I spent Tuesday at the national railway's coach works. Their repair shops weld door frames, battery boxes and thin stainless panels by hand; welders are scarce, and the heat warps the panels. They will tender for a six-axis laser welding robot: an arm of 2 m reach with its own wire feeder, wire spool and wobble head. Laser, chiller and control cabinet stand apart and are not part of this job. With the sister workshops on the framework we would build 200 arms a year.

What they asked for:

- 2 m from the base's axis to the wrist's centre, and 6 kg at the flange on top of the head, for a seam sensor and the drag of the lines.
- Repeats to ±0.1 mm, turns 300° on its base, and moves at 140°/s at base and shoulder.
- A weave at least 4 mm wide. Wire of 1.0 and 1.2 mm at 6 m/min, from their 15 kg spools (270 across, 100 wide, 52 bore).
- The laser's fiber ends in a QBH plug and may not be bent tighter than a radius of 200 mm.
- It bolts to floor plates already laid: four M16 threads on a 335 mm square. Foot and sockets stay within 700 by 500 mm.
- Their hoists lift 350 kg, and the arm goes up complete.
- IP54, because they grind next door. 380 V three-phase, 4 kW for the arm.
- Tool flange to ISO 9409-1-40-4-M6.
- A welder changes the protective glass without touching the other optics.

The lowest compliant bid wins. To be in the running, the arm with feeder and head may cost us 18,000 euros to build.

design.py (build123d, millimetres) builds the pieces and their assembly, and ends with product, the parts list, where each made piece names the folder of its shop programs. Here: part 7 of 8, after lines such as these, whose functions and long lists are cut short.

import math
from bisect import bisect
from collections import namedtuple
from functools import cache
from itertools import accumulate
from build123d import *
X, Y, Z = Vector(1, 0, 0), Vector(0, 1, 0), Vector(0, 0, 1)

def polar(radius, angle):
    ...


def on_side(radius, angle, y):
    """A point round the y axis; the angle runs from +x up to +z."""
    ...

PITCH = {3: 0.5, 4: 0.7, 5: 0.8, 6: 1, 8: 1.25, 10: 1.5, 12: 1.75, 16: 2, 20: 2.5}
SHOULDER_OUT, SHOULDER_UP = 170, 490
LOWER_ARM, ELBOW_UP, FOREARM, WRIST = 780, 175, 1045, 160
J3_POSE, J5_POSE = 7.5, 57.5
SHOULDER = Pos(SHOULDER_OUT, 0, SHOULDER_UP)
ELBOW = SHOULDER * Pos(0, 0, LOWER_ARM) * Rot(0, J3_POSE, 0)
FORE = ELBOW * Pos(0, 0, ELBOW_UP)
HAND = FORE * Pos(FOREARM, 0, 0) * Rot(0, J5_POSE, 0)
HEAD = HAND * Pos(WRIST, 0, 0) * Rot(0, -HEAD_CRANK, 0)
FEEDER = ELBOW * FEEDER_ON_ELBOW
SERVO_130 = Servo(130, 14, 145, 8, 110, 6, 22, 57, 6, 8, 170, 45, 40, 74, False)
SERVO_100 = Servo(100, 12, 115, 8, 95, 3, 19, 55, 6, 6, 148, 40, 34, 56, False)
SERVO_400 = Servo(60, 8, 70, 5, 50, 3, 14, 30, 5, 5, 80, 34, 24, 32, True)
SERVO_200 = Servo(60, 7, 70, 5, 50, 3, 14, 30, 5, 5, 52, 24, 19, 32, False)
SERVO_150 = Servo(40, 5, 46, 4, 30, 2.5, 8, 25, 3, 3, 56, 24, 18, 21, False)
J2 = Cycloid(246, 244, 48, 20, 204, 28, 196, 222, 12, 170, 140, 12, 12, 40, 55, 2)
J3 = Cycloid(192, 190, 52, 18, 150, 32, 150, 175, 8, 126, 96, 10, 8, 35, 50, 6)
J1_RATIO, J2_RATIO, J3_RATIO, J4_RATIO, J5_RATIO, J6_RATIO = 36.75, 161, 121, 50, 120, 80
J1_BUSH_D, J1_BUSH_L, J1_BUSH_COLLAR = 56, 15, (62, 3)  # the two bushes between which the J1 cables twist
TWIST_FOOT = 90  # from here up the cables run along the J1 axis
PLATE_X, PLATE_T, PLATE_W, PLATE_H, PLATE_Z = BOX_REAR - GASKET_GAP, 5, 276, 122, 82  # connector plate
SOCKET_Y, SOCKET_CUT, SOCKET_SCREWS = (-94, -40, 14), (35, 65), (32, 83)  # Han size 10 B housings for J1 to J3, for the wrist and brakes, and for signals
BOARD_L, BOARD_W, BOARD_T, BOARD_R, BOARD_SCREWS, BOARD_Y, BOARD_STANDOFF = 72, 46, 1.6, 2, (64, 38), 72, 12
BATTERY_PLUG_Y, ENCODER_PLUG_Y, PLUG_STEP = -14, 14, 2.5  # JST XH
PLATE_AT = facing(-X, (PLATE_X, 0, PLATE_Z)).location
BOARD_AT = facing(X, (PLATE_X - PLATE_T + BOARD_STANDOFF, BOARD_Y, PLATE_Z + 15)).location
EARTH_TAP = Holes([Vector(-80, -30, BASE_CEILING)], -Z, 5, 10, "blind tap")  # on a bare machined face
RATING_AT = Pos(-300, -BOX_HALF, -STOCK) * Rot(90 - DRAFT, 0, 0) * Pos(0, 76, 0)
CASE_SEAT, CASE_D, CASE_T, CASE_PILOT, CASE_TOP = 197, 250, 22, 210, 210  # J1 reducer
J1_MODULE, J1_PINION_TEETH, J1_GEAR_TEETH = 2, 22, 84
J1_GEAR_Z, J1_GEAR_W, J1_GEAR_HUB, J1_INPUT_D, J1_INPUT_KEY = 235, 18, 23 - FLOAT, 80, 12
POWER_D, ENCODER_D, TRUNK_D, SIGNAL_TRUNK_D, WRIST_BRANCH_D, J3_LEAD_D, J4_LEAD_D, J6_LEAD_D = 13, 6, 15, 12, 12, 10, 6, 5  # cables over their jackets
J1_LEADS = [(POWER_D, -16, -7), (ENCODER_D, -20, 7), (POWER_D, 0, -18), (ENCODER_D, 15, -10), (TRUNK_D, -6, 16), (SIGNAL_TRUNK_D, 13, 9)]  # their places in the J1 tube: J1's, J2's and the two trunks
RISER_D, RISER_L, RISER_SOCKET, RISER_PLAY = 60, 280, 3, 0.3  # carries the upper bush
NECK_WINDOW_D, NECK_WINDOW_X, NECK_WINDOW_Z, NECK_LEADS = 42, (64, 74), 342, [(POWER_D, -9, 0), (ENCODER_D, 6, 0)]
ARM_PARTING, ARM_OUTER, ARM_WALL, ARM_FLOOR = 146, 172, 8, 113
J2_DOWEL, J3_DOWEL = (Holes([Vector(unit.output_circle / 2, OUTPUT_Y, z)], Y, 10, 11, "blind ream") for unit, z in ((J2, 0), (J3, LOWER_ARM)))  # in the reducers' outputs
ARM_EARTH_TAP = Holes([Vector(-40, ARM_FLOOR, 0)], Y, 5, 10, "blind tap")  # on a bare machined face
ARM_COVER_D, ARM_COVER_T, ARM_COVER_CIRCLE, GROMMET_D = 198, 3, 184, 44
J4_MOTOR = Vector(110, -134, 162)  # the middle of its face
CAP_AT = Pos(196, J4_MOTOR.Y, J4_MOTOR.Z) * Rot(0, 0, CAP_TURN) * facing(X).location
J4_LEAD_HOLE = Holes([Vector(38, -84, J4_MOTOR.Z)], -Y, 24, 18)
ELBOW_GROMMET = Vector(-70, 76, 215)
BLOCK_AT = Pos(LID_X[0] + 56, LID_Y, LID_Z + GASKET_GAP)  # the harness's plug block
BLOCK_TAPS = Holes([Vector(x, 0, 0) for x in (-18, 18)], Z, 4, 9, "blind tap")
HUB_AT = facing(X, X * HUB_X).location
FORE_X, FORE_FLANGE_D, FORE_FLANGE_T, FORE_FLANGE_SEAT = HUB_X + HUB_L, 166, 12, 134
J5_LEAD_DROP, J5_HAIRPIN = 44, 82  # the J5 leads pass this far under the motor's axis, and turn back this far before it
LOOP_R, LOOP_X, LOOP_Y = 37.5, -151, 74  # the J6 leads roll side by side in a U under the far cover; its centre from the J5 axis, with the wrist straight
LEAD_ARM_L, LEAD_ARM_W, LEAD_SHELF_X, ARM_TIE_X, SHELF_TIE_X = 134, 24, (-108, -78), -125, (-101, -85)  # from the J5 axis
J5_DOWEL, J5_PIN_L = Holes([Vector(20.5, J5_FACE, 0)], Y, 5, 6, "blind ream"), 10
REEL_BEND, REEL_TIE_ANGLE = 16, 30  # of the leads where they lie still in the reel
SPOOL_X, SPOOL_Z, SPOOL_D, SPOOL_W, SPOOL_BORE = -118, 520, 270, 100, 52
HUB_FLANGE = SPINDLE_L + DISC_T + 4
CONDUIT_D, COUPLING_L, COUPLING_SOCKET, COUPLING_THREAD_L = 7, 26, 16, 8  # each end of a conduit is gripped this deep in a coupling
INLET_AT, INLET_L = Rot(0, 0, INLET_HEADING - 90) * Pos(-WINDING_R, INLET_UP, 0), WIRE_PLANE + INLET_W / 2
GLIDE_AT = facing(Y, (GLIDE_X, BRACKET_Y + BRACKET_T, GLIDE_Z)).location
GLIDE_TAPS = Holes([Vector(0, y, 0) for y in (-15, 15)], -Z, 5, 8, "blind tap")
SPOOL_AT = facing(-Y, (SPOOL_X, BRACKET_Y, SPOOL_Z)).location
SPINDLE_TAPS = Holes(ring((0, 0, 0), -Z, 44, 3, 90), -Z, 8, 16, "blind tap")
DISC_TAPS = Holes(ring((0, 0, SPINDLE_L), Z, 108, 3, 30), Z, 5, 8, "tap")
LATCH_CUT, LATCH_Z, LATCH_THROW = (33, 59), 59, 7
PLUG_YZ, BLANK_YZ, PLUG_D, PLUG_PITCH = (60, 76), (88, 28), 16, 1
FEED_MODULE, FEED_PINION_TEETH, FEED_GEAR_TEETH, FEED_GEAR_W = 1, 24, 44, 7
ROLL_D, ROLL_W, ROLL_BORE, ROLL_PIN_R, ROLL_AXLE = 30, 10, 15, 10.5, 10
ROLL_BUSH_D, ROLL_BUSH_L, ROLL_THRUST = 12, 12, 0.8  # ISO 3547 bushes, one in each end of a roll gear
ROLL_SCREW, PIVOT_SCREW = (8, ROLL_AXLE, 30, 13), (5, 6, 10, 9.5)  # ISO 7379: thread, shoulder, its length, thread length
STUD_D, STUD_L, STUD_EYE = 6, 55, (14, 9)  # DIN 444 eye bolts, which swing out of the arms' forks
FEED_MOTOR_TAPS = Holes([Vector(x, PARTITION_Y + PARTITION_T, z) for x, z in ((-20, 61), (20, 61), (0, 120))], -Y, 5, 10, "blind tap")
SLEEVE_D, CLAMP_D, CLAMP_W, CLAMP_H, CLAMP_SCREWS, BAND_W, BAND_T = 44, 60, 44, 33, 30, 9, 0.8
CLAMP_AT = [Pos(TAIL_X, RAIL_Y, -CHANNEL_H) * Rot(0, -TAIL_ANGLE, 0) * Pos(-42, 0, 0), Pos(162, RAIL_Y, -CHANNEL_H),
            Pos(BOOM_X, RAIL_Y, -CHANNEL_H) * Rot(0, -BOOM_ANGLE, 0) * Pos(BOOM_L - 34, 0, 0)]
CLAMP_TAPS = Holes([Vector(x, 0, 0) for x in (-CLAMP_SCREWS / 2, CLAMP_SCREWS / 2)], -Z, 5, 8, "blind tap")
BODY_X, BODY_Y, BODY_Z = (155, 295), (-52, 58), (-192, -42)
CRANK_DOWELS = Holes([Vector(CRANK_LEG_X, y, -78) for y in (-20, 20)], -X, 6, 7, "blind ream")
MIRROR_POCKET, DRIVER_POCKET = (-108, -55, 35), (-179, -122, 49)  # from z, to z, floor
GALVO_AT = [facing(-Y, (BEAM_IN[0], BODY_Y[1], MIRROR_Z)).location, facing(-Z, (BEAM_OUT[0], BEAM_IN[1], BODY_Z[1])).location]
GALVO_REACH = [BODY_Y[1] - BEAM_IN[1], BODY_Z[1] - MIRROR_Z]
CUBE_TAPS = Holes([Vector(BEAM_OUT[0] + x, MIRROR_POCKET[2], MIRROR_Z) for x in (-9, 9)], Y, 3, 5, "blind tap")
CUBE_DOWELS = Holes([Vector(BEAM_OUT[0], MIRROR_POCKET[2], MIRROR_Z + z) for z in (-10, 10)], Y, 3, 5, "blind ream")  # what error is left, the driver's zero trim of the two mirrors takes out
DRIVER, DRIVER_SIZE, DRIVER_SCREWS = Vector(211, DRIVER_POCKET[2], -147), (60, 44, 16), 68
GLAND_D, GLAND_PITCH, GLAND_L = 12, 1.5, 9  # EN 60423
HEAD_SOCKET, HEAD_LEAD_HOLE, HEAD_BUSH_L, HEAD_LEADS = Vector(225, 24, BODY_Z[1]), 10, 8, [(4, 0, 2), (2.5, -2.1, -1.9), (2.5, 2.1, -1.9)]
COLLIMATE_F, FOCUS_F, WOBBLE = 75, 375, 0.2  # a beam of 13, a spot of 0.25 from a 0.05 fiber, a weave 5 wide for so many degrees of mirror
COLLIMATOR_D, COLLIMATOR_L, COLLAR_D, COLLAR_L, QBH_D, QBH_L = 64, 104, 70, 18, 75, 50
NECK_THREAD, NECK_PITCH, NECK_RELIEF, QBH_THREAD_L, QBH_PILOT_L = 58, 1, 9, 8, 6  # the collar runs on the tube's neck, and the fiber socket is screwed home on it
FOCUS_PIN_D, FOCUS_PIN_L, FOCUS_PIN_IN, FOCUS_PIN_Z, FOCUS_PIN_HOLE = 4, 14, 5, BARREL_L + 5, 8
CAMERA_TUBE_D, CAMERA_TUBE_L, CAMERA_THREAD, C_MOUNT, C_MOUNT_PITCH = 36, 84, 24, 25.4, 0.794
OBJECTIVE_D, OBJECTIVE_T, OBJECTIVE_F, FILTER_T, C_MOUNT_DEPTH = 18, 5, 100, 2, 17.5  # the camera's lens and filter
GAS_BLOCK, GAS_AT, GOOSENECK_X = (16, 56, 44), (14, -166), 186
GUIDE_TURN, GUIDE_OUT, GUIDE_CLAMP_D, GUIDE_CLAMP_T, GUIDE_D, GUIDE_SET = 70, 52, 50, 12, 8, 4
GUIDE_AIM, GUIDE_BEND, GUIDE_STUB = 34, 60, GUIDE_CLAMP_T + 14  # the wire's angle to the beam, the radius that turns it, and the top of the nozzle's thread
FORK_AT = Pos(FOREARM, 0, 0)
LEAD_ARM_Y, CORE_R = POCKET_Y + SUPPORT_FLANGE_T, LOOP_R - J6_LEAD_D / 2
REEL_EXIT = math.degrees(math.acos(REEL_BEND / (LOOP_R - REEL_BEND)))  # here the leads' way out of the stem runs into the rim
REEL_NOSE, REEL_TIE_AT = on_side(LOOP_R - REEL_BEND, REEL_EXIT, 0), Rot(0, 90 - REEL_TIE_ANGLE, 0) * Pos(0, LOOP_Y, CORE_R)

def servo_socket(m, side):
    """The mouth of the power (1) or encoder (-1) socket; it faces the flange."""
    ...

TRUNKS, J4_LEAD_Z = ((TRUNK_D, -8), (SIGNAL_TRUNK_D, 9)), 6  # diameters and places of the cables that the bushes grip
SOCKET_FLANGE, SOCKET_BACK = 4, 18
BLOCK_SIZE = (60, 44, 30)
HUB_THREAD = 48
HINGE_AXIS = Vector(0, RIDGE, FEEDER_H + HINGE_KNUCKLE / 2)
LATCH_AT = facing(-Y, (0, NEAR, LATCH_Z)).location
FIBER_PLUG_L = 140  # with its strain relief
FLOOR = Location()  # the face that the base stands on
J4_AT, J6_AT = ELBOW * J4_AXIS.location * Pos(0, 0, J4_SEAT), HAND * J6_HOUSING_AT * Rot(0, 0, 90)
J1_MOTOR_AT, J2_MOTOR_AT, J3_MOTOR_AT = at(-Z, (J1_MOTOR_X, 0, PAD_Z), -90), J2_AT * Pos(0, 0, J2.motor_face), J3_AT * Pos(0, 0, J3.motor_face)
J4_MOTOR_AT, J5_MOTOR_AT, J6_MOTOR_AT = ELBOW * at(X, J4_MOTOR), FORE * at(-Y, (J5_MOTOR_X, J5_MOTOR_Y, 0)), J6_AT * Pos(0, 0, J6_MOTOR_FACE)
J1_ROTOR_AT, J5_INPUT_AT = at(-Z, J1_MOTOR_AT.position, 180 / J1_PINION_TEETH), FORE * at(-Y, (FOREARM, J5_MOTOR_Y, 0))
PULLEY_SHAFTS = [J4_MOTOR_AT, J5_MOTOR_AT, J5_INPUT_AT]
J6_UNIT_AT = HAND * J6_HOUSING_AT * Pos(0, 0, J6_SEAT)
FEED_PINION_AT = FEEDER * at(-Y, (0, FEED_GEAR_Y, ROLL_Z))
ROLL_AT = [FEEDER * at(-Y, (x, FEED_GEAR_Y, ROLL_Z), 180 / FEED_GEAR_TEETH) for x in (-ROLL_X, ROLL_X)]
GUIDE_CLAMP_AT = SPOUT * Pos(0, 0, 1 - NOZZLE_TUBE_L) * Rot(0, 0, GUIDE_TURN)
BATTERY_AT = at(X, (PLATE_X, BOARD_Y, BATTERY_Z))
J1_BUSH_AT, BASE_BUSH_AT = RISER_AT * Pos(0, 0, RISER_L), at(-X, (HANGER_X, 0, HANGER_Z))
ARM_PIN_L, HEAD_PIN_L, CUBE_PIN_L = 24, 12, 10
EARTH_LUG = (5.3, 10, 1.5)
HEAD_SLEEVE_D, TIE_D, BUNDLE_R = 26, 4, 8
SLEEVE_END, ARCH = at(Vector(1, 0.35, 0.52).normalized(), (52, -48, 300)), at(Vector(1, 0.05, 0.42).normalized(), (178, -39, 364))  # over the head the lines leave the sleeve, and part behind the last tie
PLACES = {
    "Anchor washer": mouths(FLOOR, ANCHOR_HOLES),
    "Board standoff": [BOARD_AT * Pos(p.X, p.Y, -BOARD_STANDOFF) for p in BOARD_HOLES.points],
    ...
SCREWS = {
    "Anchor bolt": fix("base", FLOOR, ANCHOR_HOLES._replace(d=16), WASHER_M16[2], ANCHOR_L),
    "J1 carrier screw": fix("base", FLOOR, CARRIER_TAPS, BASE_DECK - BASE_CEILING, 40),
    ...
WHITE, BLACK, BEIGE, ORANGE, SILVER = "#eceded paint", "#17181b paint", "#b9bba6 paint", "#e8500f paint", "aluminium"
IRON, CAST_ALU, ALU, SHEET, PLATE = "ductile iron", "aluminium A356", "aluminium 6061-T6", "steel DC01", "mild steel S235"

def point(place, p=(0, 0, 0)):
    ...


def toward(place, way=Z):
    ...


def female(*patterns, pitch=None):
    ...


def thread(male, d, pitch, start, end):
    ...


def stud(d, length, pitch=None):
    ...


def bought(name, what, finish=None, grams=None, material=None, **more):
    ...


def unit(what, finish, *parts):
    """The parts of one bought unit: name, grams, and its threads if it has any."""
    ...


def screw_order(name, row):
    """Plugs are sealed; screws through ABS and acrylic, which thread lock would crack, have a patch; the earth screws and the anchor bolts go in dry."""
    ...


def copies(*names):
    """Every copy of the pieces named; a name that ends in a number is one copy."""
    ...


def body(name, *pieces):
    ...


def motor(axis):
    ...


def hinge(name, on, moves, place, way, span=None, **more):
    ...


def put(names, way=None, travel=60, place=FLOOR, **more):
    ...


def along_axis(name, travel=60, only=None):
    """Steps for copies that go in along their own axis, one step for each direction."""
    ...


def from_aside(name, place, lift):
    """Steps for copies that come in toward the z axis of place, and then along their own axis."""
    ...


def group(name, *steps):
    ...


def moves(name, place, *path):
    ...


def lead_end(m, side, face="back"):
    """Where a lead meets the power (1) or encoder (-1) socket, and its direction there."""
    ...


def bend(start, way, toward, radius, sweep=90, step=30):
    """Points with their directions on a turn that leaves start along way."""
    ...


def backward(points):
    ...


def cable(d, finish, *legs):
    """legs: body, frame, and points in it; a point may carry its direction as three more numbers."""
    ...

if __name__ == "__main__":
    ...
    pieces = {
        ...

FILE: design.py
        **bought("Flange pin", "ISO2338 6x12"), **bought("Roll pin", "ISO2338 3x12"), **bought("Pressure roll", "BEARING 628"), **bought("Spring washer", "ISO7089 M6"), **bought("Wire nozzle nut", "ISO4035 M8"),
        **bought("Arm dowel", f"diamond locating pin {J2_DOWEL.d} x {ARM_PIN_L}, shank p6, nose g6, hardened and ground", "steel", 12, "steel"),
        **bought("Head diamond pin", f"diamond locating pin {CRANK_DOWELS.d} x {HEAD_PIN_L}, shank p6, nose g6, hardened and ground", "steel", 2, "steel"),
        **bought("J5 dowel", f"diamond locating pin {J5_DOWEL.d} x {J5_PIN_L}, shank p6, nose g6, hardened and ground", "steel", 1, "steel"),
        **bought("Focus pin", f"slotted headless screw with shank ISO 2342 M{FOCUS_PIN_D} x {FOCUS_PIN_L}, with thread lock", "stainless steel", 1.3, "stainless steel 303", threads=stud(FOCUS_PIN_D, FOCUS_PIN_IN)),
        **bought("Head dowel", f"ISO2338 {CRANK_DOWELS.d}x{HEAD_PIN_L}"), **bought("Cube dowel", f"ISO2338 {CUBE_DOWELS.d}x{CUBE_PIN_L}"),
        **bought("Pressure stud", f"eye bolt DIN 444 B M{STUD_D}x{STUD_L}", "zinc steel", 17, "steel", threads=thread(True, STUD_D, PITCH[STUD_D], STUD_L - 18, STUD_L)),
        **bought("Base socket", "keyed heavy-duty connector size 10 B, modular, 9 poles and earth, 690 V 40 A", "#8d9094 paint", 260),
        **bought("Wrist socket", "keyed heavy-duty connector size 10 B, modular, 24 poles and earth, 400 V 16 A", "#8d9094 paint", 240),
        **bought("Signal socket", "keyed heavy-duty connector size 10 B, 42 poles and screen, 250 V 10 A", "#8d9094 paint", 240),
        **bought("Plug block", "keyed harness plug block, 500 V, 6 poles 25 A and 48 poles 10 A", "#2b2c30 plastic", 120, threads=female(BLOCK_TAPS)),
        **bought("Encoder battery", "lithium thionyl chloride primary battery pack 3.6 V 5.2 Ah with fuse and plug", "#2a4d9b plastic", 55),
        **unit("swivelling dress pack slide ring with trumpet mouths, 66 throat, with M5 brass inserts", "#141416 plastic", ("Guide foot", 30, female(GLIDE_TAPS)), ("Sleeve guide", 120)),
        **{name: part for finish, piece in (("#141416 plastic", ("Sleeve clamp", 55, female(CLAMP_TAPS))), ("stainless steel", ("Clamp band", 15)))
           for name, part in unit("dress pack clamp for a 44 sleeve, with worm-drive band and M5 brass inserts", finish, piece).items()},
        **unit("spool hub with friction brake, for a 52 bore", "#141416 plastic", ("Hub spindle", 900, female(SPINDLE_TAPS, DISC_TAPS)), ("Spool hub", 220, thread(True, HUB_THREAD, 3, HUB_FLANGE + SPOOL_W - 2, HUB_FLANGE + SPOOL_W + 20))),
        **bought("Spool nut", "star nut M48 x 3 for a spool hub", "#101614 plastic", 80, threads=thread(False, HUB_THREAD, 3, 0, 24)),
        **bought("Wire spool", "spool D270 with 15 kg of 1.0 welding wire", "#0c0d14 plastic", 15600, prop=True),
        **bought("Hinge case leaf", "weld-on hinge 200 x 36", BEIGE, 50, SHEET), **bought("Hinge door leaf", "weld-on hinge 200 x 36", BEIGE, 35, SHEET),
        **unit("snap-in slide latch with spring", "#17181b plastic", ("Latch body", 12), ("Latch slider", 5)),
        **unit("wire feed gear motor 24 V 60 W, 3 N m, with encoder, suppressed by chokes and capacitors", BLACK, ("Feed motor", 1700, female(FEED_MOTOR_TAPS)), ("Feed motor shaft", 35)),
        **bought("Roll axle", "shoulder screw ISO 7379 10 x 30, M8", "blackened steel", 30, "steel", threads=stud(ROLL_SCREW[0], ROLL_SCREW[3])),
        **bought("Arm pivot", "shoulder screw ISO 7379 6 x 10, M5", "blackened steel", 6, "steel", threads=stud(PIVOT_SCREW[0], PIVOT_SCREW[3])),
        **bought("Wire guide", "wire guide tube M6 x 56, 2 bore", "brass", 13, "brass", threads=stud(6, 22)),
        **bought("Conduit coupling", "quick coupling with collet for a 7 wire conduit, M10 stud", "nickel", 30, "brass", threads=stud(10, COUPLING_THREAD_L)),
        **bought("Nozzle coupling", "quick coupling with collet for a 7 wire conduit, M8 socket", "nickel", 35, "brass", threads=thread(False, GUIDE_D, PITCH[GUIDE_D], -COUPLING_THREAD_L, 0)),
        **bought("Inlet liner", "flared wire inlet guide M10 with ceramic eyelet, 3 bore", "#e9e6dc plastic", 12, threads=stud(10, COUPLING_THREAD_L - 0.5)),
        **bought("Roll bush", f"PTFE-lined wrapped bush ISO 3547, {ROLL_AXLE} x {ROLL_BUSH_D} x {ROLL_BUSH_L}, runs dry", "bronze", 3, "bronze"),
        **bought("Feeder socket", "keyed round connector M16 x 1, 7 poles, 5 A, with its plug", "nickel", 40, threads=stud(PLUG_D, 8, PLUG_PITCH)),
        **bought("Blanking plug", "blanking plug M16 x 1", "black plastic", 5, threads=stud(PLUG_D, 8, PLUG_PITCH)),
        **unit("galvanometer motor X, 15 V, with position encoder", "steel", ("Galvo X", 190), ("Galvo X shaft", 8)), **unit("galvanometer motor Y, 15 V, with position encoder", "steel", ("Galvo Y", 130), ("Galvo Y shaft", 5)),
        **bought("Scan mirror", "fused silica scan mirror 28 x 27 x 3, coated for 1080 nm", "chrome", 5, "glass"),
        **bought("Mirror driver", "two-channel galvanometer driver module 15 V 3 A", BLACK, 90), **bought("Mirror cube", "dichroic fold mirror in a 30 cube", BLACK, 50, threads=female(CUBE_TAPS)),
        **{name: part for name, f in (("Collimating lens", COLLIMATE_F), ("Focus lens", FOCUS_F)) for part in bought(name, f"fused silica lens 30 x 5, focal length {f}, coated for 1080 nm", "clear", 8, "glass").values()},
        **bought("Protective window", "fused silica window 25 x 2", "clear", 2, "glass"), **bought("Window ring", "square seal ring 22 x 25 x 3", "black rubber", 1, "rubber FKM"),
        **bought("Camera lens", f"achromatic lens 18 x 5, focal length {OBJECTIVE_F}", "clear", 4, "glass"), **bought("Camera filter", "short-pass filter 18 x 2, blocks 1080 nm", "clear", 1, "glass"),
        **unit("QBH fiber socket", SILVER, ("Fiber socket", 420, thread(False, NECK_THREAD, NECK_PITCH, 0, QBH_THREAD_L))), **unit("QBH fiber socket", BLACK, ("Fiber lock ring", 40)), **unit("QBH fiber socket", "stainless steel", ("Fiber plug", 250)),
        **unit("C-mount camera 12 V 2 W with lockable back focus", BLACK, ("Camera mount", 50, thread(False, C_MOUNT, C_MOUNT_PITCH, 0, 6))), **unit("C-mount camera 12 V 2 W with lockable back focus", ORANGE, ("Camera", 150)),
        **bought("Head gland", "cable gland M12 x 1.5", "black plastic", 8, threads=stud(GLAND_D, GLAND_L, GLAND_PITCH)), **bought("Elbow fitting", "push-in elbow fitting M5 for 6 tube", "nickel", 12, "brass", threads=stud(5, 4)),
        **bought("Gooseneck", "gooseneck gas jet M10 with diffuser", "chrome", 260, threads=[{"male": True, "d": 10, "pitch": PITCH[10], "from": [GOOSENECK_X, GAS_AT[0], BODY_Z[0]], "to": [GOOSENECK_X, GAS_AT[0], BODY_Z[0] + 9]}]),
        **bought("Wire nozzle", "cranked wire guide tube M8", "copper", 45, threads=thread(True, GUIDE_D, PITCH[GUIDE_D], -GUIDE_SET, GUIDE_STUB)),
        **{name: {"bought": screw_order(name, row), "finish": "blackened steel" if row.d > 6 else "zinc steel"} for name, row in SCREWS.items()},
    }

    bodies = {
        **body("base", "Base"),
        **body("turret", "Turret", "J1 reducer case", "J1 O-ring", "J1 bearing outer ring", "J1 lip seal", *motor("J1"), "Lifting eye M16", "J1 riser foot", "J1 riser", "J1 bush", "Neck bush", "J2 reducer case", "J2 O-ring", "J2 lip seal",
               *motor("J2"), "J2 motor cover", "J2 cover gasket", "Guide foot", "Spool bracket", "Hub spindle", "Guard disc", "Spool guard", "Wire inlet", "Inlet liner", "Conduit coupling-3", "Motor O-ring"),
        **body("J1 input", "J1 reducer input", "J1 gear", "J1 bearing inner ring"), **body("J1 rotor", "J1 motor rotor", "J1 pinion", "Pinion washer"),
        **body("J2 rotor", "J2 motor rotor", "J2 reducer input"), **body("spool", "Spool hub", "Wire spool", "Spool nut"), **body("sleeve guide", "Sleeve guide"),
        **body("lower arm", "Lower arm", "J2 reducer output", "J3 reducer output", "Output O-ring", "Arm cover", "Grommet-1", "Grommet-2", "Stop buffer", "Arm dowel", "J2 clamp ring", "J3 clamp ring", "Zero plate", "Earth lug-4"),
        **body("elbow", "Elbow housing", "J3 reducer case", "J3 O-ring", "J3 lip seal", *motor("J3"), "J3 motor cover", "J3 cover gasket", "Cable tab", "J4 reducer case", "J4 lip seal", *motor("J4"), "J4 belt", "J4 motor cover", "Belt cap", "Belt cap gasket", "Grommet-3", "Lead bush",
               "Elbow lid", "Lid gasket", "Plug block", "Lifting eye M10", "Sleeve rail", "Sleeve clamp", "Clamp band", "Feeder channel", "Feeder case", "Clinch nut", "Feeder end", "Port plate", "Conduit coupling-1", "Conduit coupling-2", "Feeder socket", "Blanking plug", "Lock nut",
               "Hinge case leaf", "Feeder partition", "Feed plate", "Feed motor", "Roll axle", "Pressure arm", "Arm pivot", "Roll washer", "Pressure roll", "Pressure stud", "Spring washer", "Pressure spring", "Pressure knob", "Wire guide",
               "Centre guide"),
        **body("J3 rotor", "J3 motor rotor", "J3 reducer input"), **body("J4 input", "J4 wave generator", "J4 pulley"), **body("J4 rotor", "J4 motor rotor", "Small pulley-1", "Shaft washer-1", "Pulley screw-1"),
        **body("door", "Feeder door", "Feeder window", "Hinge door leaf", "Latch body"), **body("latch", "Latch slider"), **body("feed rotor", "Feed motor shaft", "Feed pinion"),
        **body("rear roll", "Roll gear-1", "Drive roll-1", "Roll pin-1", "Roll bush-1", "Roll bush-2"), **body("front roll", "Roll gear-2", "Drive roll-2", "Roll pin-2", "Roll bush-3", "Roll bush-4"),
        **body("forearm", "Forearm", "J4 reducer output", "J4 hub", "J4 cable tube", "Forearm cover", "Forearm gasket", "J5 motor plate", *motor("J5"), "J5 belt", "J5 reducer case", "J5 support", "J5 bearing inner ring",
               "J5 lead bracket", "Lead tie-1", "Lead tie-2", "Lead tie-3"),
        **body("J5 input", "J5 wave generator", "Small pulley-3", "Shaft washer-3", "Pulley screw-3"), **body("J5 rotor", "J5 motor rotor", "Small pulley-2", "Shaft washer-2", "Pulley screw-2"),
        **body("wrist", "Wrist housing", "J5 reducer output", "J5 clamp ring", "J5 dowel", "J5 bearing outer ring", "J5 reel hub", "J5 cable reel", "Lead tie-4", "J6 housing", *motor("J6"), "J6 reducer case", "J6 lip seal"), **body("J6 rotor", "J6 motor rotor", "J6 wave generator"),
        **body("tool", "Tool flange", "J6 reducer output", "Pilot ring", "Flange pin", "Head bracket", "Head adapter", "Head body", "Mirror cover", "Driver cover", "Heat sink", "Gas block", "Mirror driver", "Galvo X", "Galvo Y",
               "Mirror cube", "Head gland", "Collimator block", "Collimator tube", "Fiber socket", "Fiber lock ring", "Fiber plug", "Collimating lens", "Focus lens", "Lens O-ring", "Lens sleeve", "Gas O-ring", "Port cap", "Elbow fitting", "Camera tube", "Camera mount", "Camera", "Focus block",
               "Window drawer", "Protective window", "Window ring", "Nozzle tube", "Nozzle holder", "Nozzle", "Guide clamp", "Wire nozzle", "Wire nozzle nut", "Nozzle coupling", "Gooseneck",
               "Head dowel", "Head diamond pin", "Cube dowel", "Beam tube", "Head bush", "Mirror gasket", "Driver gasket", "Drawer gasket", "Focus collar", "Lens carrier", "Focus spring", "Focus pin", "Camera lens", "Camera filter"),
        **body("mirror X", "Galvo X shaft", "Scan mirror-1"), **body("mirror Y", "Galvo Y shaft", "Scan mirror-2"),
    }

    joints = [
        hinge("J1", "base", "turret", Pos(0, 0, CASE_SEAT), Z, [-170, 170]),
        hinge("J2", "turret", "lower arm", SHOULDER * Pos(0, J2.seat, 0), Y, [-90, 150]),
        hinge("J3", "lower arm", "elbow", ELBOW * Pos(0, J3.seat, 0), Y, [-145 - J3_POSE, 80 - J3_POSE]),
        hinge("J4", "elbow", "forearm", J4_AT, Z, [-190, 190]),
        hinge("J5", "forearm", "wrist", HAND, Y, [-110 - J5_POSE, 110 - J5_POSE]),
        hinge("J6", "wrist", "tool", J6_UNIT_AT, Z, [-360, 360]),
        hinge("J1 input", "turret", "J1 input", Pos(0, 0, J1_GEAR_Z), Z), hinge("J1 rotor", "turret", "J1 rotor", J1_MOTOR_AT, -Z),
        hinge("J2 rotor", "turret", "J2 rotor", J2_MOTOR_AT, Z), hinge("J3 rotor", "elbow", "J3 rotor", J3_MOTOR_AT, Z),
        hinge("J4 input", "elbow", "J4 input", J4_AT, Z), hinge("J4 rotor", "elbow", "J4 rotor", J4_MOTOR_AT, Z),
        hinge("J5 input", "forearm", "J5 input", J5_INPUT_AT, -Z), hinge("J5 rotor", "forearm", "J5 rotor", J5_MOTOR_AT, -Z), hinge("J6 rotor", "wrist", "J6 rotor", J6_MOTOR_AT, Z),
        hinge("wobble X", "tool", "mirror X", HEAD * GALVO_AT[0], Z, [-WOBBLE, WOBBLE]), hinge("wobble Y", "tool", "mirror Y", HEAD * GALVO_AT[1], Z, [-WOBBLE, WOBBLE]),
        hinge("wire feed", "elbow", "feed rotor", FEED_PINION_AT, Z), hinge("rear roll", "elbow", "rear roll", ROLL_AT[0], Z), hinge("front roll", "elbow", "front roll", ROLL_AT[1], Z),
        hinge("spool", "turret", "spool", SPOOL_AT, Z, holds_by=["Hub spindle-1", "Spool hub-1"]),
        hinge("sleeve guide", "turret", "sleeve guide", GLIDE_AT, Z, slack=True),
        hinge("door", "elbow", "door", FEEDER * Pos(HINGE_AXIS), -X, [0, 180], after={"latch": LATCH_THROW}, holds_by="hand"),  # a hand lifts it; thrown right back it rests on the roof, past centre
        {"name": "latch", "type": "slide", "on": "door", "moves": "latch", "at": point(FEEDER * LATCH_AT), "axis": toward(FEEDER), "range": [0, LATCH_THROW], "holds_by": ["Latch body-1", "Latch slider-1"]},
    ]

    couples = [
        {"follows": "J1 input", "drive": "J1", "ratio": J1_RATIO, "between": ["J1 reducer input-1", "J1 reducer carrier-1"], "unit": True},
        {"follows": "J1 rotor", "drive": "J1 input", "ratio": -J1_GEAR_TEETH / J1_PINION_TEETH, "between": ["J1 pinion-1", "J1 gear-1"]},
        {"follows": "J2 rotor", "drive": "J2", "ratio": J2_RATIO, "between": ["J2 reducer input-1", "J2 reducer output-1"], "unit": True},
        {"follows": "J3 rotor", "drive": "J3", "ratio": -J3_RATIO, "between": ["J3 reducer input-1", "J3 reducer output-1"], "unit": True},
        {"follows": "J4 input", "drive": "J4", "ratio": -J4_RATIO, "between": ["J4 wave generator-1", "J4 reducer output-1"], "unit": True},
        {"follows": "J4 rotor", "drive": "J4 input", "between": ["Small pulley-1", "J4 pulley-1"], "belt": "J4 belt-1"},
        {"follows": "J5 input", "drive": "J5", "ratio": -J5_RATIO, "between": ["J5 wave generator-1", "J5 reducer output-1"], "unit": True},
        {"follows": "J5 rotor", "drive": "J5 input", "between": ["Small pulley-2", "Small pulley-3"], "belt": "J5 belt-1"},
        {"follows": "J6 rotor", "drive": "J6", "ratio": -J6_RATIO, "between": ["J6 wave generator-1", "J6 reducer output-1"], "unit": True},
        *({"follows": roll, "drive": "wire feed", "ratio": -FEED_PINION_TEETH / FEED_GEAR_TEETH, "between": [f"Roll gear-{k}", "Feed pinion-1"]} for k, roll in ((1, "rear roll"), (2, "front roll"))),
    ]

    # Rated: no more than the motor gives through its gearing, nor than the reducer bears. J2's peak tilts J1's main bearing with up to 3200 N m, of the 3920 that it allows
    drives = [
        *({"joint": axis, "by": [f"{axis} motor stator-1", f"{axis} motor rotor-1"], "rated": rated, "peak": peak, "speed": speed, "brake": True}
          for axis, rated, peak, speed in (("J1", 980, 2450, 160), ("J2", 1078, 2290, 160), ("J3", 412, 1029, 169), ("J4", 76, 216, 301), ("J5", 51, 113, 300), ("J6", 26, 56, 450))),
        *({"joint": f"wobble {axis}", "by": [f"Galvo {axis}-1", f"Galvo {axis} shaft-1"], "rated": 0.02, "peak": 0.1, "speed": 3000} for axis in "XY"),
        {"joint": "wire feed", "by": ["Feed motor-1", "Feed motor shaft-1"], "rated": 3, "peak": 6, "speed": 840},
    ]

    joins = [
        *([copy, "Connector plate-1", "press"] for copy in copies("Board standoff")), *([copy, "Feeder case-1", "press"] for copy in copies("Clinch nut")),
        ["J1 bearing inner ring-1", "J1 reducer input-1", "press"],
        ["J5 bearing outer ring-1", "Wrist housing-1", "press"], ["J5 dowel-1", "Wrist housing-1", "press"],
        *([f"{axis} lip seal-1", housing, "press"] for axis, housing in (("J1", "Turret-1"), ("J2", "Turret-1"), ("J3", "Elbow housing-1"), ("J4", "Elbow housing-1"), ("J6", "J6 housing-1"))),
        ["Grommet-1", "Arm cover-1", "press"], ["Grommet-2", "Arm cover-2", "press"], ["Grommet-3", "Elbow housing-1", "press"], ["Lead bush-1", "Elbow housing-1", "press"],
        ["J1 bush-1", "J1 riser-1", "press"], ["Base bush-1", "J1 hanger-1", "press"], ["Neck bush-1", "Turret-1", "press"], ["Head bush-1", "Head body-1", "press"],
        ["J1 riser-1", "J1 riser foot-1", "weld"], ["J5 reel hub-1", "Wrist housing-1", "glue"],
        *([copy, piece, "tie"] for copy, piece in zip(copies("Lead tie"), 3 * ["J5 lead bracket-1"] + ["J5 cable reel-1"])),
        *([pin, piece, "press"] for name, holders in (("Arm dowel", ["J2 reducer output-1", "J3 reducer output-1"]), ("Head dowel", 2 * ["Head adapter-1"]), ("Head diamond pin", 2 * ["Head adapter-1"]), ("Cube dowel", 2 * ["Mirror cube-1"]))
          for pin, piece in zip(copies(name), holders)),
        ["Beam tube-1", "Head body-1", "glue"], ["Camera lens-1", "Camera tube-1", "glue"], ["Camera filter-1", "Camera tube-1", "glue"],
        ["Spool guard-1", "Guard disc-1", "glue"], ["Feeder window-1", "Feeder door-1", "glue"], ["Latch body-1", "Feeder door-1", "snap"],
        *([copy, "Feeder case-1", "weld"] for copy in copies("Feeder end", "Hinge case leaf")), ["Hinge door leaf-1", "Feeder door-1", "weld"],  # TIG stitches
        *([f"Roll pin-{k}", f"Roll gear-{k}", "press"] for k in (1, 2)), ["Flange pin-1", "Tool flange-1", "press"],
        ["Scan mirror-1", "Galvo X shaft-1", "glue"], ["Scan mirror-2", "Galvo Y shaft-1", "glue"], ["Window ring-1", "Window drawer-1", "press"], ["Window ring-2", "Lens carrier-1", "press"],
        *([bush, f"Roll gear-{k // 2 + 1}", "press"] for k, bush in enumerate(copies("Roll bush"))),
    ]

    def whole_motor(axis):
        return [*motor(axis), f"{axis} motor rotor"]

    def pulley_on(k):
        return put(f"Small pulley-{k}", Z, 30, PULLEY_SHAFTS[k - 1])

    def washer_on(k):
        return [put(f"Shaft washer-{k}", Z, 10, PULLEY_SHAFTS[k - 1]), *along_axis("Pulley screw", only=[k])]

    def cycloid_into(axis):
        return [put(f"{axis} lip seal", -Y, 260), group(f"{axis} reducer", put([f"{axis} reducer {part}" for part in ("case", "output")]), put(f"{axis} O-ring", -Y, 40), put(f"Arm dowel-{int(axis[1]) - 1}", Y, 15)),
                put(f"@{axis} reducer", Y, 100), *along_axis(f"{axis} case screw"),
                group(f"{axis} motor", put(whole_motor(axis)), put(f"{axis} reducer input", Y, 70), along_axis(f"{axis} input screw")), put(f"@{axis} motor", -Y, 300), *along_axis(f"{axis} motor screw")]

    def bushed_gear(k):
        return [group(f"roll gear {k}", put(f"Roll gear-{k}"), put(f"Roll bush-{2 * k - 1}", Y, 15), put(f"Roll bush-{2 * k}", -Y, 15)), put(f"@roll gear {k}", -Y, 40)]

    def galvo_into(axis, k):
        place = HEAD * GALVO_AT[k - 1]
        return [group(f"galvo {axis}", put([f"Galvo {axis}", f"Galvo {axis} shaft"]), put(f"Scan mirror-{k}", Z, 10, place)), put(f"@galvo {axis}", -Z, GALVO_REACH[k - 1] + 20, place)]

    # The belts are endless: each is hooked over its motor's pulley and slid onto the reducer's, which has no washer then, while the motor stands at the near end of its slots
    order = group(
        "robot",
        put("Base"), put("J1 stop pin", Z, 35), along_axis("Earth lug", 10, [1, 2, 3]), along_axis("Earth screw"), along_axis("Base grease plug"), put("Grease O-ring", Z, 10),
        group("turret", put("Turret"), put("J1 lip seal", -Z, 100),
              group("J1 reducer", put(["J1 reducer case", "J1 reducer carrier"]), put("J1 O-ring", Z, 80), put("Tube O-ring", -Z, 15),
                    group("J1 input", put("J1 reducer input"), put("J1 gear", Z, 50), put(["J1 bearing inner ring", "J1 bearing outer ring"], Z, 15)), put("@J1 input", Z, 50)),
              put("@J1 reducer", -Z, 90), along_axis("J1 case screw")),
        put("@turret", Z, 90), along_axis("J1 carrier screw"), put("J1 cable tube", -Z, 310), along_axis("J1 tube screw"), put("Neck bush", -X, 30),
        group("hanger", put("J1 hanger"), put("Base bush", -X, 20)), put("@hanger", -Z, 130), along_axis("J1 hanger screw"),
        group("riser", put("J1 riser foot"), put("J1 riser", Z, 10), put("J1 bush", Z, 20)), moves("@riser", FLOOR, (0, 0, 20), (-260, 0, 0)), along_axis("J1 riser screw"),
        group("J1 motor", put(whole_motor("J1")), put("J1 pinion", -Z, 60), put("Pinion washer", -Z, 10), along_axis("J1 pinion screw")), put("Motor O-ring", Z, 10), put("@J1 motor", Z, 90), along_axis("J1 motor screw"),
        cycloid_into("J2"), along_axis("Turret grease plug"), along_axis("Lifting eye M16", 30), put("J2 cover gasket", -Y, 80), put("J2 motor cover", -Y, 80), along_axis("J2 cover screw"),
        group("lower arm", put("Lower arm"), along_axis("Stop buffer", 20), along_axis("Zero plate", 10), along_axis("Zero plate screw")), put("Output O-ring-1", Y, 10), put("@lower arm", Y, 40),
        put("J2 clamp ring", Y, 70), along_axis("J2 output screw"), along_axis("Earth lug", 70, [4]), along_axis("Earth screw for the arm"),

        group("elbow", put("Elbow housing"), cycloid_into("J3"), put("Output O-ring-2", Y, 10), along_axis("Elbow grease plug"), put("J3 cover gasket", -Y, 190), put("J3 motor cover", -Y, 190), along_axis("J3 cover screw"),
              put("Cable tab", -Y, 10), along_axis("J3 cover tab screw"),
              group("J4 reducer", put(["J4 reducer case", "J4 reducer output", "J4 wave generator"]), put("J4 pulley", -X, 30, ELBOW), along_axis("J4 pulley set screw")),
              put("@J4 reducer", X, 150, ELBOW), along_axis("J4 case screw"), put("J4 lip seal", X, 20, ELBOW), put("Lead bush", -Y, 20),
              group("J4 motor", put(whole_motor("J4")), pulley_on(1), washer_on(1)), moves("@J4 motor", ELBOW, (-45, 0, 0), (0, -100, 0)), put("J4 belt", in_place="wound"), along_axis("J4 motor screw"),
              put("Belt cap gasket", Z, 10, ELBOW * CAP_AT), put("Belt cap", Z, 20, ELBOW * CAP_AT), along_axis("Belt cap screw"), put("J4 motor cover", -Y, 110), along_axis("J4 cover screw"), along_axis("Grommet", 20, [3]),
              group("lid", put("Elbow lid"), put("Plug block", -Z, 10, FEEDER), along_axis("Plug block screw")), put("Lid gasket", Z, 10, FEEDER), put("@lid", Z, 60, FEEDER), along_axis("Lid screw"), put("Lifting eye M10", Z, 20, ELBOW)),
        put("@elbow", -Y, 40), put("J3 clamp ring", Y, 70), along_axis("J3 output screw"), along_axis("Arm grease plug"), along_axis("Arm cover", 10), along_axis("Arm cover screw"), along_axis("Grommet", 20, [1, 2]),
        put("J4 hub", X, 20, ELBOW), along_axis("J4 hub screw"), put("J4 cable tube", X, 190, ELBOW), along_axis("J4 tube screw"),
        group("forearm", put("Forearm"), group("wrist housing", put("Wrist housing"), put("J5 dowel", -Y, 12)), put("@wrist housing", X, 140, HAND),
              put(["J5 reducer case", "J5 reducer output", "J5 wave generator"], -Y, 50), along_axis("J5 case screw"), put("J5 clamp ring", Y, 110), along_axis("J5 output screw"),
              put("J5 reel hub", Y, 60), put(["J5 bearing inner ring", "J5 bearing outer ring"], Y, 50), put("J5 support", Y, 50), put("J5 lead bracket", Y, 30), along_axis("J5 support screw"),
              put("J5 cable reel", Y, 60), along_axis("J5 reel screw"), put("Lead tie", in_place="tied"), pulley_on(3),
              group("J5 motor", put(whole_motor("J5")), put("J5 motor plate", -Y, 40), along_axis("J5 motor screw"), pulley_on(2), washer_on(2)), put("@J5 motor", -Y, 130), put("J5 belt", in_place="wound"), washer_on(3), along_axis("J5 plate screw"),
              group("J6 drive", put("J6 housing"), put(["J6 reducer case", "J6 reducer output", "J6 wave generator"], X, 50, HAND), along_axis("J6 case screw"), put("J6 lip seal", X, 20, HAND),
                    put(whole_motor("J6"), -X, 40, HAND), along_axis("J6 motor screw"), along_axis("J6 input screw")),
              put("@J6 drive", X, 110, HAND), along_axis("J6 housing screw"), put("Tool flange", X, 20, HAND), along_axis("Flange screw"), along_axis("Forearm gasket", 30), along_axis("Forearm cover", 30), along_axis("Forearm cover screw")),
        put("@forearm", X, 30, ELBOW), from_aside("Forearm screw", FORE * HUB_AT, 27),
        group("connector plate", put("Connector plate"), put("Board standoff", -X, 20), put("Battery board", X, 10), along_axis("Board screw"), put("Encoder battery", X, 10), along_axis("Battery screw"),
              put(["Base socket", "Wrist socket", "Signal socket"], -X, 30), along_axis("Socket screw")),
        put("Connector gasket", -X, 10), put("@connector plate", -X, 50), along_axis("Connector plate screw"), put("Rating plate", Z, 20, RATING_AT), along_axis("Rating plate screw"),
        group("spool holder", put("Spool bracket"), put(["Hub spindle", "Spool hub"], -Y, 20), along_axis("Spindle screw"), put("Wire inlet", -Y, 10), along_axis("Inlet screw")),
        moves("@spool holder", FLOOR, (0, 0, 10), (-220, 0, 0)), along_axis("Spool bracket screw"), moves(["Guide foot", "Sleeve guide"], FLOOR, (0, 0, 100), (0, 10, 0), (0, 0, 180)), along_axis("Sleeve guide screw"),
        group("guard", put("Guard disc"), put("Spool guard", -Y, 10)), put("@guard", -Y, 150), along_axis("Guard screw"), put("Inlet liner", -Y, 12, SPOOL_AT * INLET_AT), along_axis("Conduit coupling", 40, [3]),
        put("Wire spool", -Y, 130), put("Spool nut", -Y, 30),
        group("feeder", put("Feeder case"), along_axis("Clinch nut", 8), put("Feeder end-1", -X, 20, FEEDER), put("Feeder end-2", X, 20, FEEDER), put("Feeder channel", -Z, 20, FEEDER), along_axis("Channel screw"),
              along_axis("Port plate", 10), along_axis("Port plate screw"), along_axis("Conduit coupling", 15, [1, 2]), along_axis("Feeder socket", 15), along_axis("Blanking plug", 15),
              [moves(f"Lock nut-{k}", FEEDER, (-side * 20, 0, 0), (0, 0, 20), (0, -240, 0)) for k, side in ((1, -1), (2, -1), (3, 1), (4, 1))]),
        group("rail", put("Sleeve rail"), [put([f"Sleeve clamp-{k}", f"Clamp band-{k}"], Z, 10, place) for k, place in enumerate(PLACES["Sleeve clamp"], 1)], along_axis("Clamp screw")), put("@rail", Z, 40, FEEDER), put("@feeder", Z, 120, FEEDER), along_axis("Rail screw"),
        group("wire drive", put("Feeder partition"), put(["Feed motor", "Feed motor shaft"], Y, 50, FEEDER), put("Feed plate", -Y, 30, FEEDER), along_axis("Feed motor screw"), put("Feed pinion", -Y, 25, FEEDER),
              along_axis("Feed pinion set screw"), bushed_gear(1), bushed_gear(2), along_axis("Roll pin", 15), along_axis("Drive roll", 15), along_axis("Roll axle", 50), put("Centre guide", -Y, 30, FEEDER), along_axis("Centre guide screw"),
              put("Pressure arm", -Y, 30, FEEDER), along_axis("Arm pivot", 25, [1, 2]), [moves(f"Pressure stud-{k}", FEEDER, (side * 8, 0, 0), (0, -30, 0)) for k, side in ((1, -1), (2, 1))],
              along_axis("Arm pivot", 25, [3, 4]), along_axis("Roll washer", 20), along_axis("Pressure roll", 20), along_axis("Pressure roll screw"), along_axis("Spring washer", 40), along_axis("Pressure spring", 40),
              along_axis("Pressure knob", 20), along_axis("Wire guide", 30)),
        moves("@wire drive", FEEDER, (0, 0, 20), (0, -190, 0)), along_axis("Partition screw"),
        group("door", put("Feeder door"), put(["Hinge case leaf", "Hinge door leaf"], Z, 10, FEEDER), put("Feeder window", Y, 10, FEEDER), put(["Latch body", "Latch slider"], Y, 20, FEEDER)), put("@door", Z, 270, FEEDER),
        put("Flange pin", X, 15, HAND), put("Pilot ring", X, 15, HAND), put("Head bracket", X, 20, HAND), along_axis("Bracket screw"),
        group("head", put("Head body"), group("adapter", put("Head adapter"), along_axis("Head dowel", 10), along_axis("Head diamond pin", 10)), put("@adapter", -X, 10, HEAD), along_axis("Head screw"), put("Beam tube", -Z, 90, HEAD), put("Head bush", Z, 12, HEAD),
              group("cube", put("Mirror cube"), put("Cube dowel", Y, 10, HEAD)), put("@cube", -Y, 100, HEAD), along_axis("Cube screw"),
              galvo_into("X", 1), galvo_into("Y", 2), along_axis("Galvo screw"), put("Mirror driver", -Y, 110, HEAD), along_axis("Driver screw"),
              put(["Mirror gasket", "Driver gasket"], -Y, 10, HEAD), put("Mirror cover", -Y, 10, HEAD), along_axis("Mirror cover screw"), put("Driver cover", -Y, 10, HEAD), along_axis("Driver cover screw"),
              put("Heat sink", X, 10, HEAD), along_axis("Heat sink screw"),
              put("Gas O-ring", -X, 10, HEAD), put("Gas block", -X, 40, HEAD), along_axis("Gas block screw"), put("Head gland", Z, 15, HEAD),
              group("collimator", put("Collimator block"), along_axis("Water plug")), put("@collimator", Z, 20, HEAD), along_axis("Collimator screw"),
              group("camera tube", put("Camera tube"), put("Camera lens", -Z, 15, HEAD), put("Camera filter", -Z, 15, HEAD)), put("@camera tube", Z, 15, HEAD), put(["Camera mount", "Camera"], Z, 10, HEAD), put("Collimator tube", Z, 15, HEAD),
              group("lens carrier", put("Lens carrier"), put("Collimating lens", -Z, 30, HEAD), put("Lens O-ring-1", -Z, 25, HEAD), put("Lens sleeve", -Z, 20, HEAD), put("Protective window-2", Z, 10, HEAD), put("Window ring-2", Z, 10, HEAD)),
              put("Focus spring", Z, 115, HEAD), put("@lens carrier", Z, 100, HEAD), along_axis("Focus pin", 18), put("Focus collar", Z, 30, HEAD), along_axis("Focus lock screw"),
              put(["Fiber socket", "Fiber lock ring", "Fiber plug"], Z, 15, HEAD),
              group("focus", put("Focus block"), put("Focus lens", Z, 15, HEAD), put("Lens O-ring-2", Z, 10, HEAD)), put("@focus", -Z, 20, HEAD), along_axis("Focus block screw"),
              group("drawer", put("Window drawer"), put("Drawer gasket", -X, 55, HEAD), put("Protective window-1", Z, 15, HEAD), put("Window ring-1", Z, 10, HEAD)), put("@drawer", X, 60, HEAD), along_axis("Drawer screw"), along_axis("Port cap", 16), along_axis("Elbow fitting", 8),
              put("Gooseneck", -Z, 15, HEAD), put("Nozzle tube", -Z, 15, HEAD), put("Guide clamp", -Z, 30, HEAD), along_axis("Guide set screw"), put("Nozzle holder", -Z, 15, HEAD), put("Nozzle", -Z, 12, HEAD),
              moves("Wire nozzle", GUIDE_CLAMP_AT, (0, 0, -30), (40, 0, 0)), put("Wire nozzle nut", Z, 20, HEAD), put("Nozzle coupling", Z, 12, HEAD)),
        put("@head", X, 20, HEAD), along_axis("Adapter screw"), from_aside("Anchor washer", FLOOR, 20), from_aside("Anchor bolt", FLOOR, 65),
    )["steps"]

    # Electrics. The cabinet stands apart: it holds the main switch, fuses, six servo drivers, the laser and the stop circuit, and its leads end at the three base sockets and the sleeve's tail on the floor.
    # Rails, all from the cabinet's 380 V supply: 310 V DC link behind a 220 V transformer, 25 A, for the servo drivers; 24 V 6 A for the brakes; 5 V 1.5 A for the encoders; 24 V 3 A for the wire feed; 15 V 3 A for the mirrors; 12 V 0.5 A for the camera.
    # The stop buttons on cabinet and pendant open both contactors of the DC link and the brake rail, and shut the laser off.
    # J1, J2 motors: 30 A drivers, 4 x 2.5 mm2 with a 2 x 0.75 brake pair (1 A each), in a 13 cable. J3: 20 A driver, 4 x 1.5 and a brake pair in a 10 cable.
    # J4 to J6: 8 A drivers, 4 x 0.5 and a 0.25 brake pair, thin-wall ETFE cores in leads of 6 and 5; the brakes of J3 to J6 take 0.6 to 0.3 A.
    # Base socket, 40 A: the 9 phases of J1 to J3. Wrist socket, 16 A: the 9 phases of J4 to J6 and the 12 brake cores. Signal socket: 6 x 4 encoder cores and a pair that reports the battery. Earths and screens lie on the frames.
    # J3 to J6 share the 15 power trunk as far as the plug block, where J3's phases take the 25 A poles. Each encoder has three screened pairs, J3 to J6 in the 12 signal trunk: 5 V and data from its driver,
    # and 3.6 V from the battery board, whose lead joins the harness behind the signal socket.
    # The feed motor and its encoder hang on the cabinet's feeder output, the mirror driver and the camera on its head output; these leads, the fiber, water and gas run unbroken in the sleeve.
    # The base is earthed at its own screw, the lower arm by a 2.5 mm2 core of the power trunk, the other links by the earth cores of their motors.
    # The six cables through J1 are robot torsion cable with PUR jackets, rated for 360 degrees a metre each way; nothing grips them between the bush low in the base and the bush on the riser.
    # The J5 leads are the same kind of cable; J4 twists them on their free run from the plug block to the hairpins before the motor.
    # The J6 leads are fine-strand torsion cable too, rated to flex at 7.5 diameters. J5 rolls their loop on and off the reel, and does not twist them.
    # The sleeve lies in a free loop on the floor, which winds round the base as J1 turns. It slides through the swivelling trumpet on the turret, ties and all:
    # J2 and J3 draw what they need from that loop, and the weight of the run that hangs behind the trumpet draws it back.
    # The cabinet's safety-rated soft limits watch the position and speed of all six axes: they fence J1 to J3 for the cell, J4 and J6 for the lines that are dressed to the head, and J5 where J6 turns the fiber plug toward the forearm.
    # They brake J2 and J3 before the ends of their ranges, so that a stop pin is met at 30 degrees a second at most: 27 J with the arm stretched, a mean 7 kN over 4 of its collar, against 115 kN that shear its stud.
    LEAD, EARTH, SLEEVE, HOSE, CONDUIT = "black rubber", "yellow green rubber", "#c9ccd1 plastic", "#7fb2d6 plastic", "#55575a plastic"
    TRUNK_BEND, IN_COUPLING = 47, COUPLING_L - COUPLING_SOCKET
    BASE_BEND, RISER_TIE_Z, RISER_TOP = 62, 436, J1_BUSH_AT.position.Z + J1_BUSH_COLLAR[1]
    J2_ROUTES, TRUNK_ROUTES = ((92, -154, 42, -70), (50, -80, 34, -25)), ((102, 138, 38, 104), (86, 120, 36, 76))  # width and heading of a cable's hairpin; radius and angle where it is tied to the riser
    FIBER_R, FIBER_STRAIGHT, FIBER_TOP = 240, 50, COLLIMATOR_L + QBH_L + FIBER_PLUG_L
    IN_WRIST = {1: [(0, 26, 13.5, 0, -1, 0.55), (22, 4, 23, 1, -0.15, 0)], -1: [(0, 19, 11.5, 0, -1, 0.6), (22, -4, 22, 1, -0.15, 0.05)]}  # the J6 leads' way over the J6 encoder

    def up_the_middle(socket, row, x, y):
        """From a base socket through the lower bush, the hollow J1 reducer, the riser and the upper bush."""
        inside = PLATE_X - PLATE_T + SOCKET_BACK
        return (("base", FLOOR, (inside, SOCKET_Y[socket], PLATE_Z + row, 1, 0, 0)), ("base", BASE_BUSH_AT, *((y, x, z, 0, 0, -1) for z in (J1_BUSH_COLLAR[1], -J1_BUSH_L))),
                ("base", FLOOR, *backward(bend((x, y, TWIST_FOOT), -Z, -X, BASE_BEND + x, step=45))),
                ("turret", J1_BUSH_AT, *((x, y, z, 0, 0, 1) for z in (-J1_BUSH_L, J1_BUSH_COLLAR[1]))))

    def hairpin(x, y, across, rise=0):
        return bend((x, y, RISER_TOP + rise), Z, across.normalized(), across.length / 2, 180, 45)[1:]

    def down_the_riser(x, y, width, heading, *tied):
        return "turret", FLOOR, *hairpin(x, y, Vector(polar(width, heading))), (*polar(*tied), RISER_TIE_Z, 0, 0, -1)

    def to_j1(side, rise, d, x, y):
        socket = (J1_MOTOR_AT * Pos(servo_socket(SERVO_130, side))).position
        return cable(d, LEAD, *up_the_middle(1 - side, 20, x, y), ("turret", FLOOR, *hairpin(x, y, Vector(socket.X - x, socket.Y - y), rise)), ("turret", J1_MOTOR_AT, lead_end(SERVO_130, side)))

    def to_j2(side, d, x, y, lane, route):
        return cable(d, LEAD, *up_the_middle(1 - side, -20, x, y), down_the_riser(x, y, *route),
                     ("turret", FLOOR, (NECK_WINDOW_X[1], lane, NECK_WINDOW_Z, 1, 0, 0), (120, lane - 18, 345), (SHOULDER_OUT - side * 13, -60, 388)),
                     ("turret", J2_MOTOR_AT, lead_end(SERVO_130, side, "mouth")))

    def riser_tie():
        """A cable tie round the riser and the four cables that run down it."""
        spots = sorted([*((angle, r + d / 2) for (d, _, _), (_, _, r, angle) in zip(J1_LEADS[2:], J2_ROUTES + TRUNK_ROUTES)), *((angle, RISER_D / 2) for angle in (-180, -145, 180))])
        return cable(TIE_D, "#141416 plastic", ("turret", FLOOR, *((*polar(r + TIE_D / 2, angle), RISER_TIE_Z, *polar(1, angle + 90), 0) for angle, r in spots)))

    def trunk(d, lane, socket, x, y, route):
        def in_lane(*points):
            return [(p[0] + lane, *p[1:]) for p in points]

        def from_grommet(z, side):
            return bend((0, ARM_OUTER + ARM_COVER_T + 1, z), Vector(0, -1, side / 10).normalized(), Vector(0, 0.1, side).normalized(), TRUNK_BEND)

        return cable(d, LEAD, *up_the_middle(socket, 0, x, y), down_the_riser(x, y, *route), ("turret", FLOOR, *in_lane((2, 100, 368, 0.1, 1, -0.1), (72, 236, 398), (122, 264, 452), (160, 228, 482))),
                     ("lower arm", SHOULDER, *in_lane(*from_grommet(0, 1), (6, 147, 112), (38, 154, 265), (44, 163, 400), (42, 160, 520), (20, 147, 664), *backward(from_grommet(LOWER_ARM, -1)))),
                     ("elbow", ELBOW, *in_lane((-6, 226, 22), (-24, 246, 84), (-50, 212, 170), (-68, 136, 212), (*ELBOW_GROMMET, 0, -1, 0)), (lane - 56, 28 + lane / 2, 203), (-22, lane + 5, 203), (9, lane - 1, 222)),
                     ("elbow", FEEDER * BLOCK_AT, (-20, lane, -BLOCK_SIZE[2], 0, 0, 1)))

    def from_block(x, y):
        return "elbow", FEEDER * BLOCK_AT, (x, y, -BLOCK_SIZE[2], 0, 0, -1)

    def through_j4(x, y, z):
        return from_block(x, 2 * y), ("elbow", ELBOW, (112, y, ELBOW_UP + z, 1, 0, 0)), ("forearm", FORE, (FORE_X + 12, y, z, 1, 0, 0))

    def to_j5(side):
        """A J5 lead under its motor, and back in a hairpin to the socket on the wrist's side."""
        end = lead_end(SERVO_200, side, "top")
        turn = Vector(J5_HAIRPIN + side * J4_LEAD_D, -J5_LEAD_DROP, end[2] + side * J4_LEAD_D)
        across = Vector(turn.X, *end[1:3]) - turn
        return "forearm", J5_MOTOR_AT, (-SERVO_200.frame, turn.Y, turn.Z, 1, 0, 0), *bend(turn, X, across.normalized(), across.length / 2, 180), end

    def over_j5(side):
        """A J6 lead from the bracket's arm back onto its shelf, round the rolling loop and the reel, and down the reel's stem into the wrist."""
        lane = side * J6_LEAD_D / 2
        y, dive = LOOP_Y - lane, REEL_BEND + J6_LEAD_D / 2 - lane
        on_arm = Vector(LEAD_SHELF_X[1], LEAD_ARM_Y + J6_LEAD_D / 2, lane)
        across = Vector(on_arm.X, y, LOOP_R) - on_arm
        loop_x = LOOP_X - LOOP_R * math.radians(J5_POSE) / 2
        on_reel = [(Vector(), LOOP_R, J5_POSE - 90), (Vector(), LOOP_R, REEL_EXIT), (REEL_NOSE, REEL_BEND, 90 + REEL_EXIT / 2)]
        return (("forearm", FORE * FORK_AT, (-LEAD_ARM_L, on_arm.Y, lane, 1, 0, 0), *bend(on_arm, X, across.normalized(), across.length / 2, 180, 60), *bend((loop_x, y, LOOP_R), -X, -Z, LOOP_R, 180, 60)),
                ("wrist", HAND, *((*(centre + on_side(r, angle, y)), *on_side(1, angle + 90, 0)) for centre, r, angle in on_reel), *bend((0, y, REEL_NOSE.Z), -Z, -Y, dive, 120, 60), *IN_WRIST[side]))

    def in_clamps(dy=0, dz=0):
        return [("elbow", FEEDER * place, *((x, dy, CLAMP_H + dz, 1, 0, 0) for x in (-CLAMP_W / 2, CLAMP_W / 2))) for place in CLAMP_AT]

    def tie(name, place, d):
        """A cable tie round the sleeve, with its tail."""
        turn = [(*polar((d + TIE_D) / 2, angle), 0, *polar(1, angle + 90), 0) for angle in range(0, 361, 60)]
        return cable(TIE_D, "#141416 plastic", (name, place, *turn, (turn[0][0] + 2, 16, 0)))

    def to_fitting(k):
        return "tool", PLACES["Elbow fitting"][k], (24, 0, 10, -1, 0, 0)

    def to_driver(lead, *start):
        d, (x, y) = lead[0], (HEAD_SOCKET.X + lead[1], HEAD_SOCKET.Y + lead[2])
        return cable(d, LEAD, ("tool", HEAD, *start, (x, y, MIRROR_POCKET[0] + 2, 0, 0, -1), (x, y, DRIVER_POCKET[1] - 2, 0, 0, -1), (x, y - 8, -142, 0, 0, -1), (x, DRIVER_POCKET[2] - DRIVER_SIZE[2], -159, 0, 1, 0)))

    def bundled(angle, frames=(SLEEVE_END, ARCH)):
        """A line's place in the bundle from the sleeve's end to the arch; without an angle it lies in the middle."""
        return [("tool", HEAD * frame, (*(polar(BUNDLE_R, angle) if angle else (0, 0)), 0, 0, 0, 1)) for frame in frames]

    cables = [
        *(to_j1(side, rise, *lead) for side, rise, lead in zip((1, -1), (20, 0), J1_LEADS)),
        *(to_j2(side, *lead, lane, route) for side, lead, (_, lane, _), route in zip((1, -1), J1_LEADS[2:], NECK_LEADS, J2_ROUTES)),
        *(trunk(*lead, socket, x, y, route) for lead, socket, (_, x, y), route in zip(TRUNKS, (0, 2), J1_LEADS[4:], TRUNK_ROUTES)),
        cable(WRIST_BRANCH_D, LEAD, ("base", PLATE_AT, (SOCKET_Y[1], 0, PLATE_T - SOCKET_BACK, 0, 0, -1)), ("base", FLOOR, (-253, -39, 65, 1, 0.2, -0.2))),  # these cores run on inside the power trunk's jacket
        cable(3, EARTH, ("lower arm", SHOULDER, (TRUNKS[0][1] - 7, 141, 24, -1, -0.4, -0.6), (-24, 128, 10), (*(ARM_EARTH_TAP.points[0] + X * 5 + Y * EARTH_LUG[2]), -0.8, -1, -0.3))),  # leaves the power trunk
        *(cable(d, LEAD, from_block(-4, side * 6 - 10), ("elbow", ELBOW, (side * 10 + 16, -20, 170), (side * 10, -18, 95), (side * 10, -43, 65)), ("elbow", J3_MOTOR_AT, lead_end(SERVO_100, side, "mouth")))
          for side, d in ((1, J3_LEAD_D), (-1, ENCODER_D))),
        *(cable(J4_LEAD_D, LEAD, from_block(6, side * 3 - 16), ("elbow", ELBOW, (46, -36, 186 + side * 5), (J4_LEAD_HOLE.points[0].X, -70, J4_MOTOR.Z + side * J4_LEAD_Z, 0, -1, 0)), ("elbow", J4_MOTOR_AT, lead_end(SERVO_400, side, "top")))
          for side in (1, -1)),
        *(cable(J4_LEAD_D, LEAD, *through_j4(19 + side * 5, -3.5, side * 3.5), to_j5(side)) for side in (1, -1)),
        *(cable(J6_LEAD_D, LEAD, *through_j4(19 + side * 5, 3.5, side * 3.5), ("forearm", FORE, (500, 10, 26 + side * 3), (570, 26, 33 + side * 3), (615, 36, 18 + side * 3), (650, 57, side * 4), (700, 62, side * 4)),
                *over_j5(side), ("wrist", J6_MOTOR_AT, lead_end(SERVO_150, -side))) for side in (1, -1)),
        *(cable(1.5, colour, ("base", BATTERY_AT, (x, 0, 18, 0, 0, 1), (x, 14, 34)), ("base", BOARD_AT, (x, BATTERY_PLUG_Y, BOARD_T, 0, 0, -1))) for colour, x in (("red rubber", -PLUG_STEP / 2), (LEAD, PLUG_STEP / 2))),
        cable(4, LEAD, ("base", BOARD_AT, (0, ENCODER_PLUG_Y, BOARD_T, 0, 0, 1), (-30, 10, 40)), ("base", PLATE_AT, (SOCKET_Y[2] + 10, -10, PLATE_T - SOCKET_BACK, 0, 0, 1))),
        cable(3, EARTH, ("base", PLATE_AT, (SOCKET_Y[0] - 11, 20, PLATE_T - SOCKET_BACK, 0, 0, -1), (-100, 22, -70)), ("base", FLOOR, (-140, -52, 102), (*(EARTH_TAP.points[0] - X * 5 - Z * EARTH_LUG[2]), 1, 0, 0))),
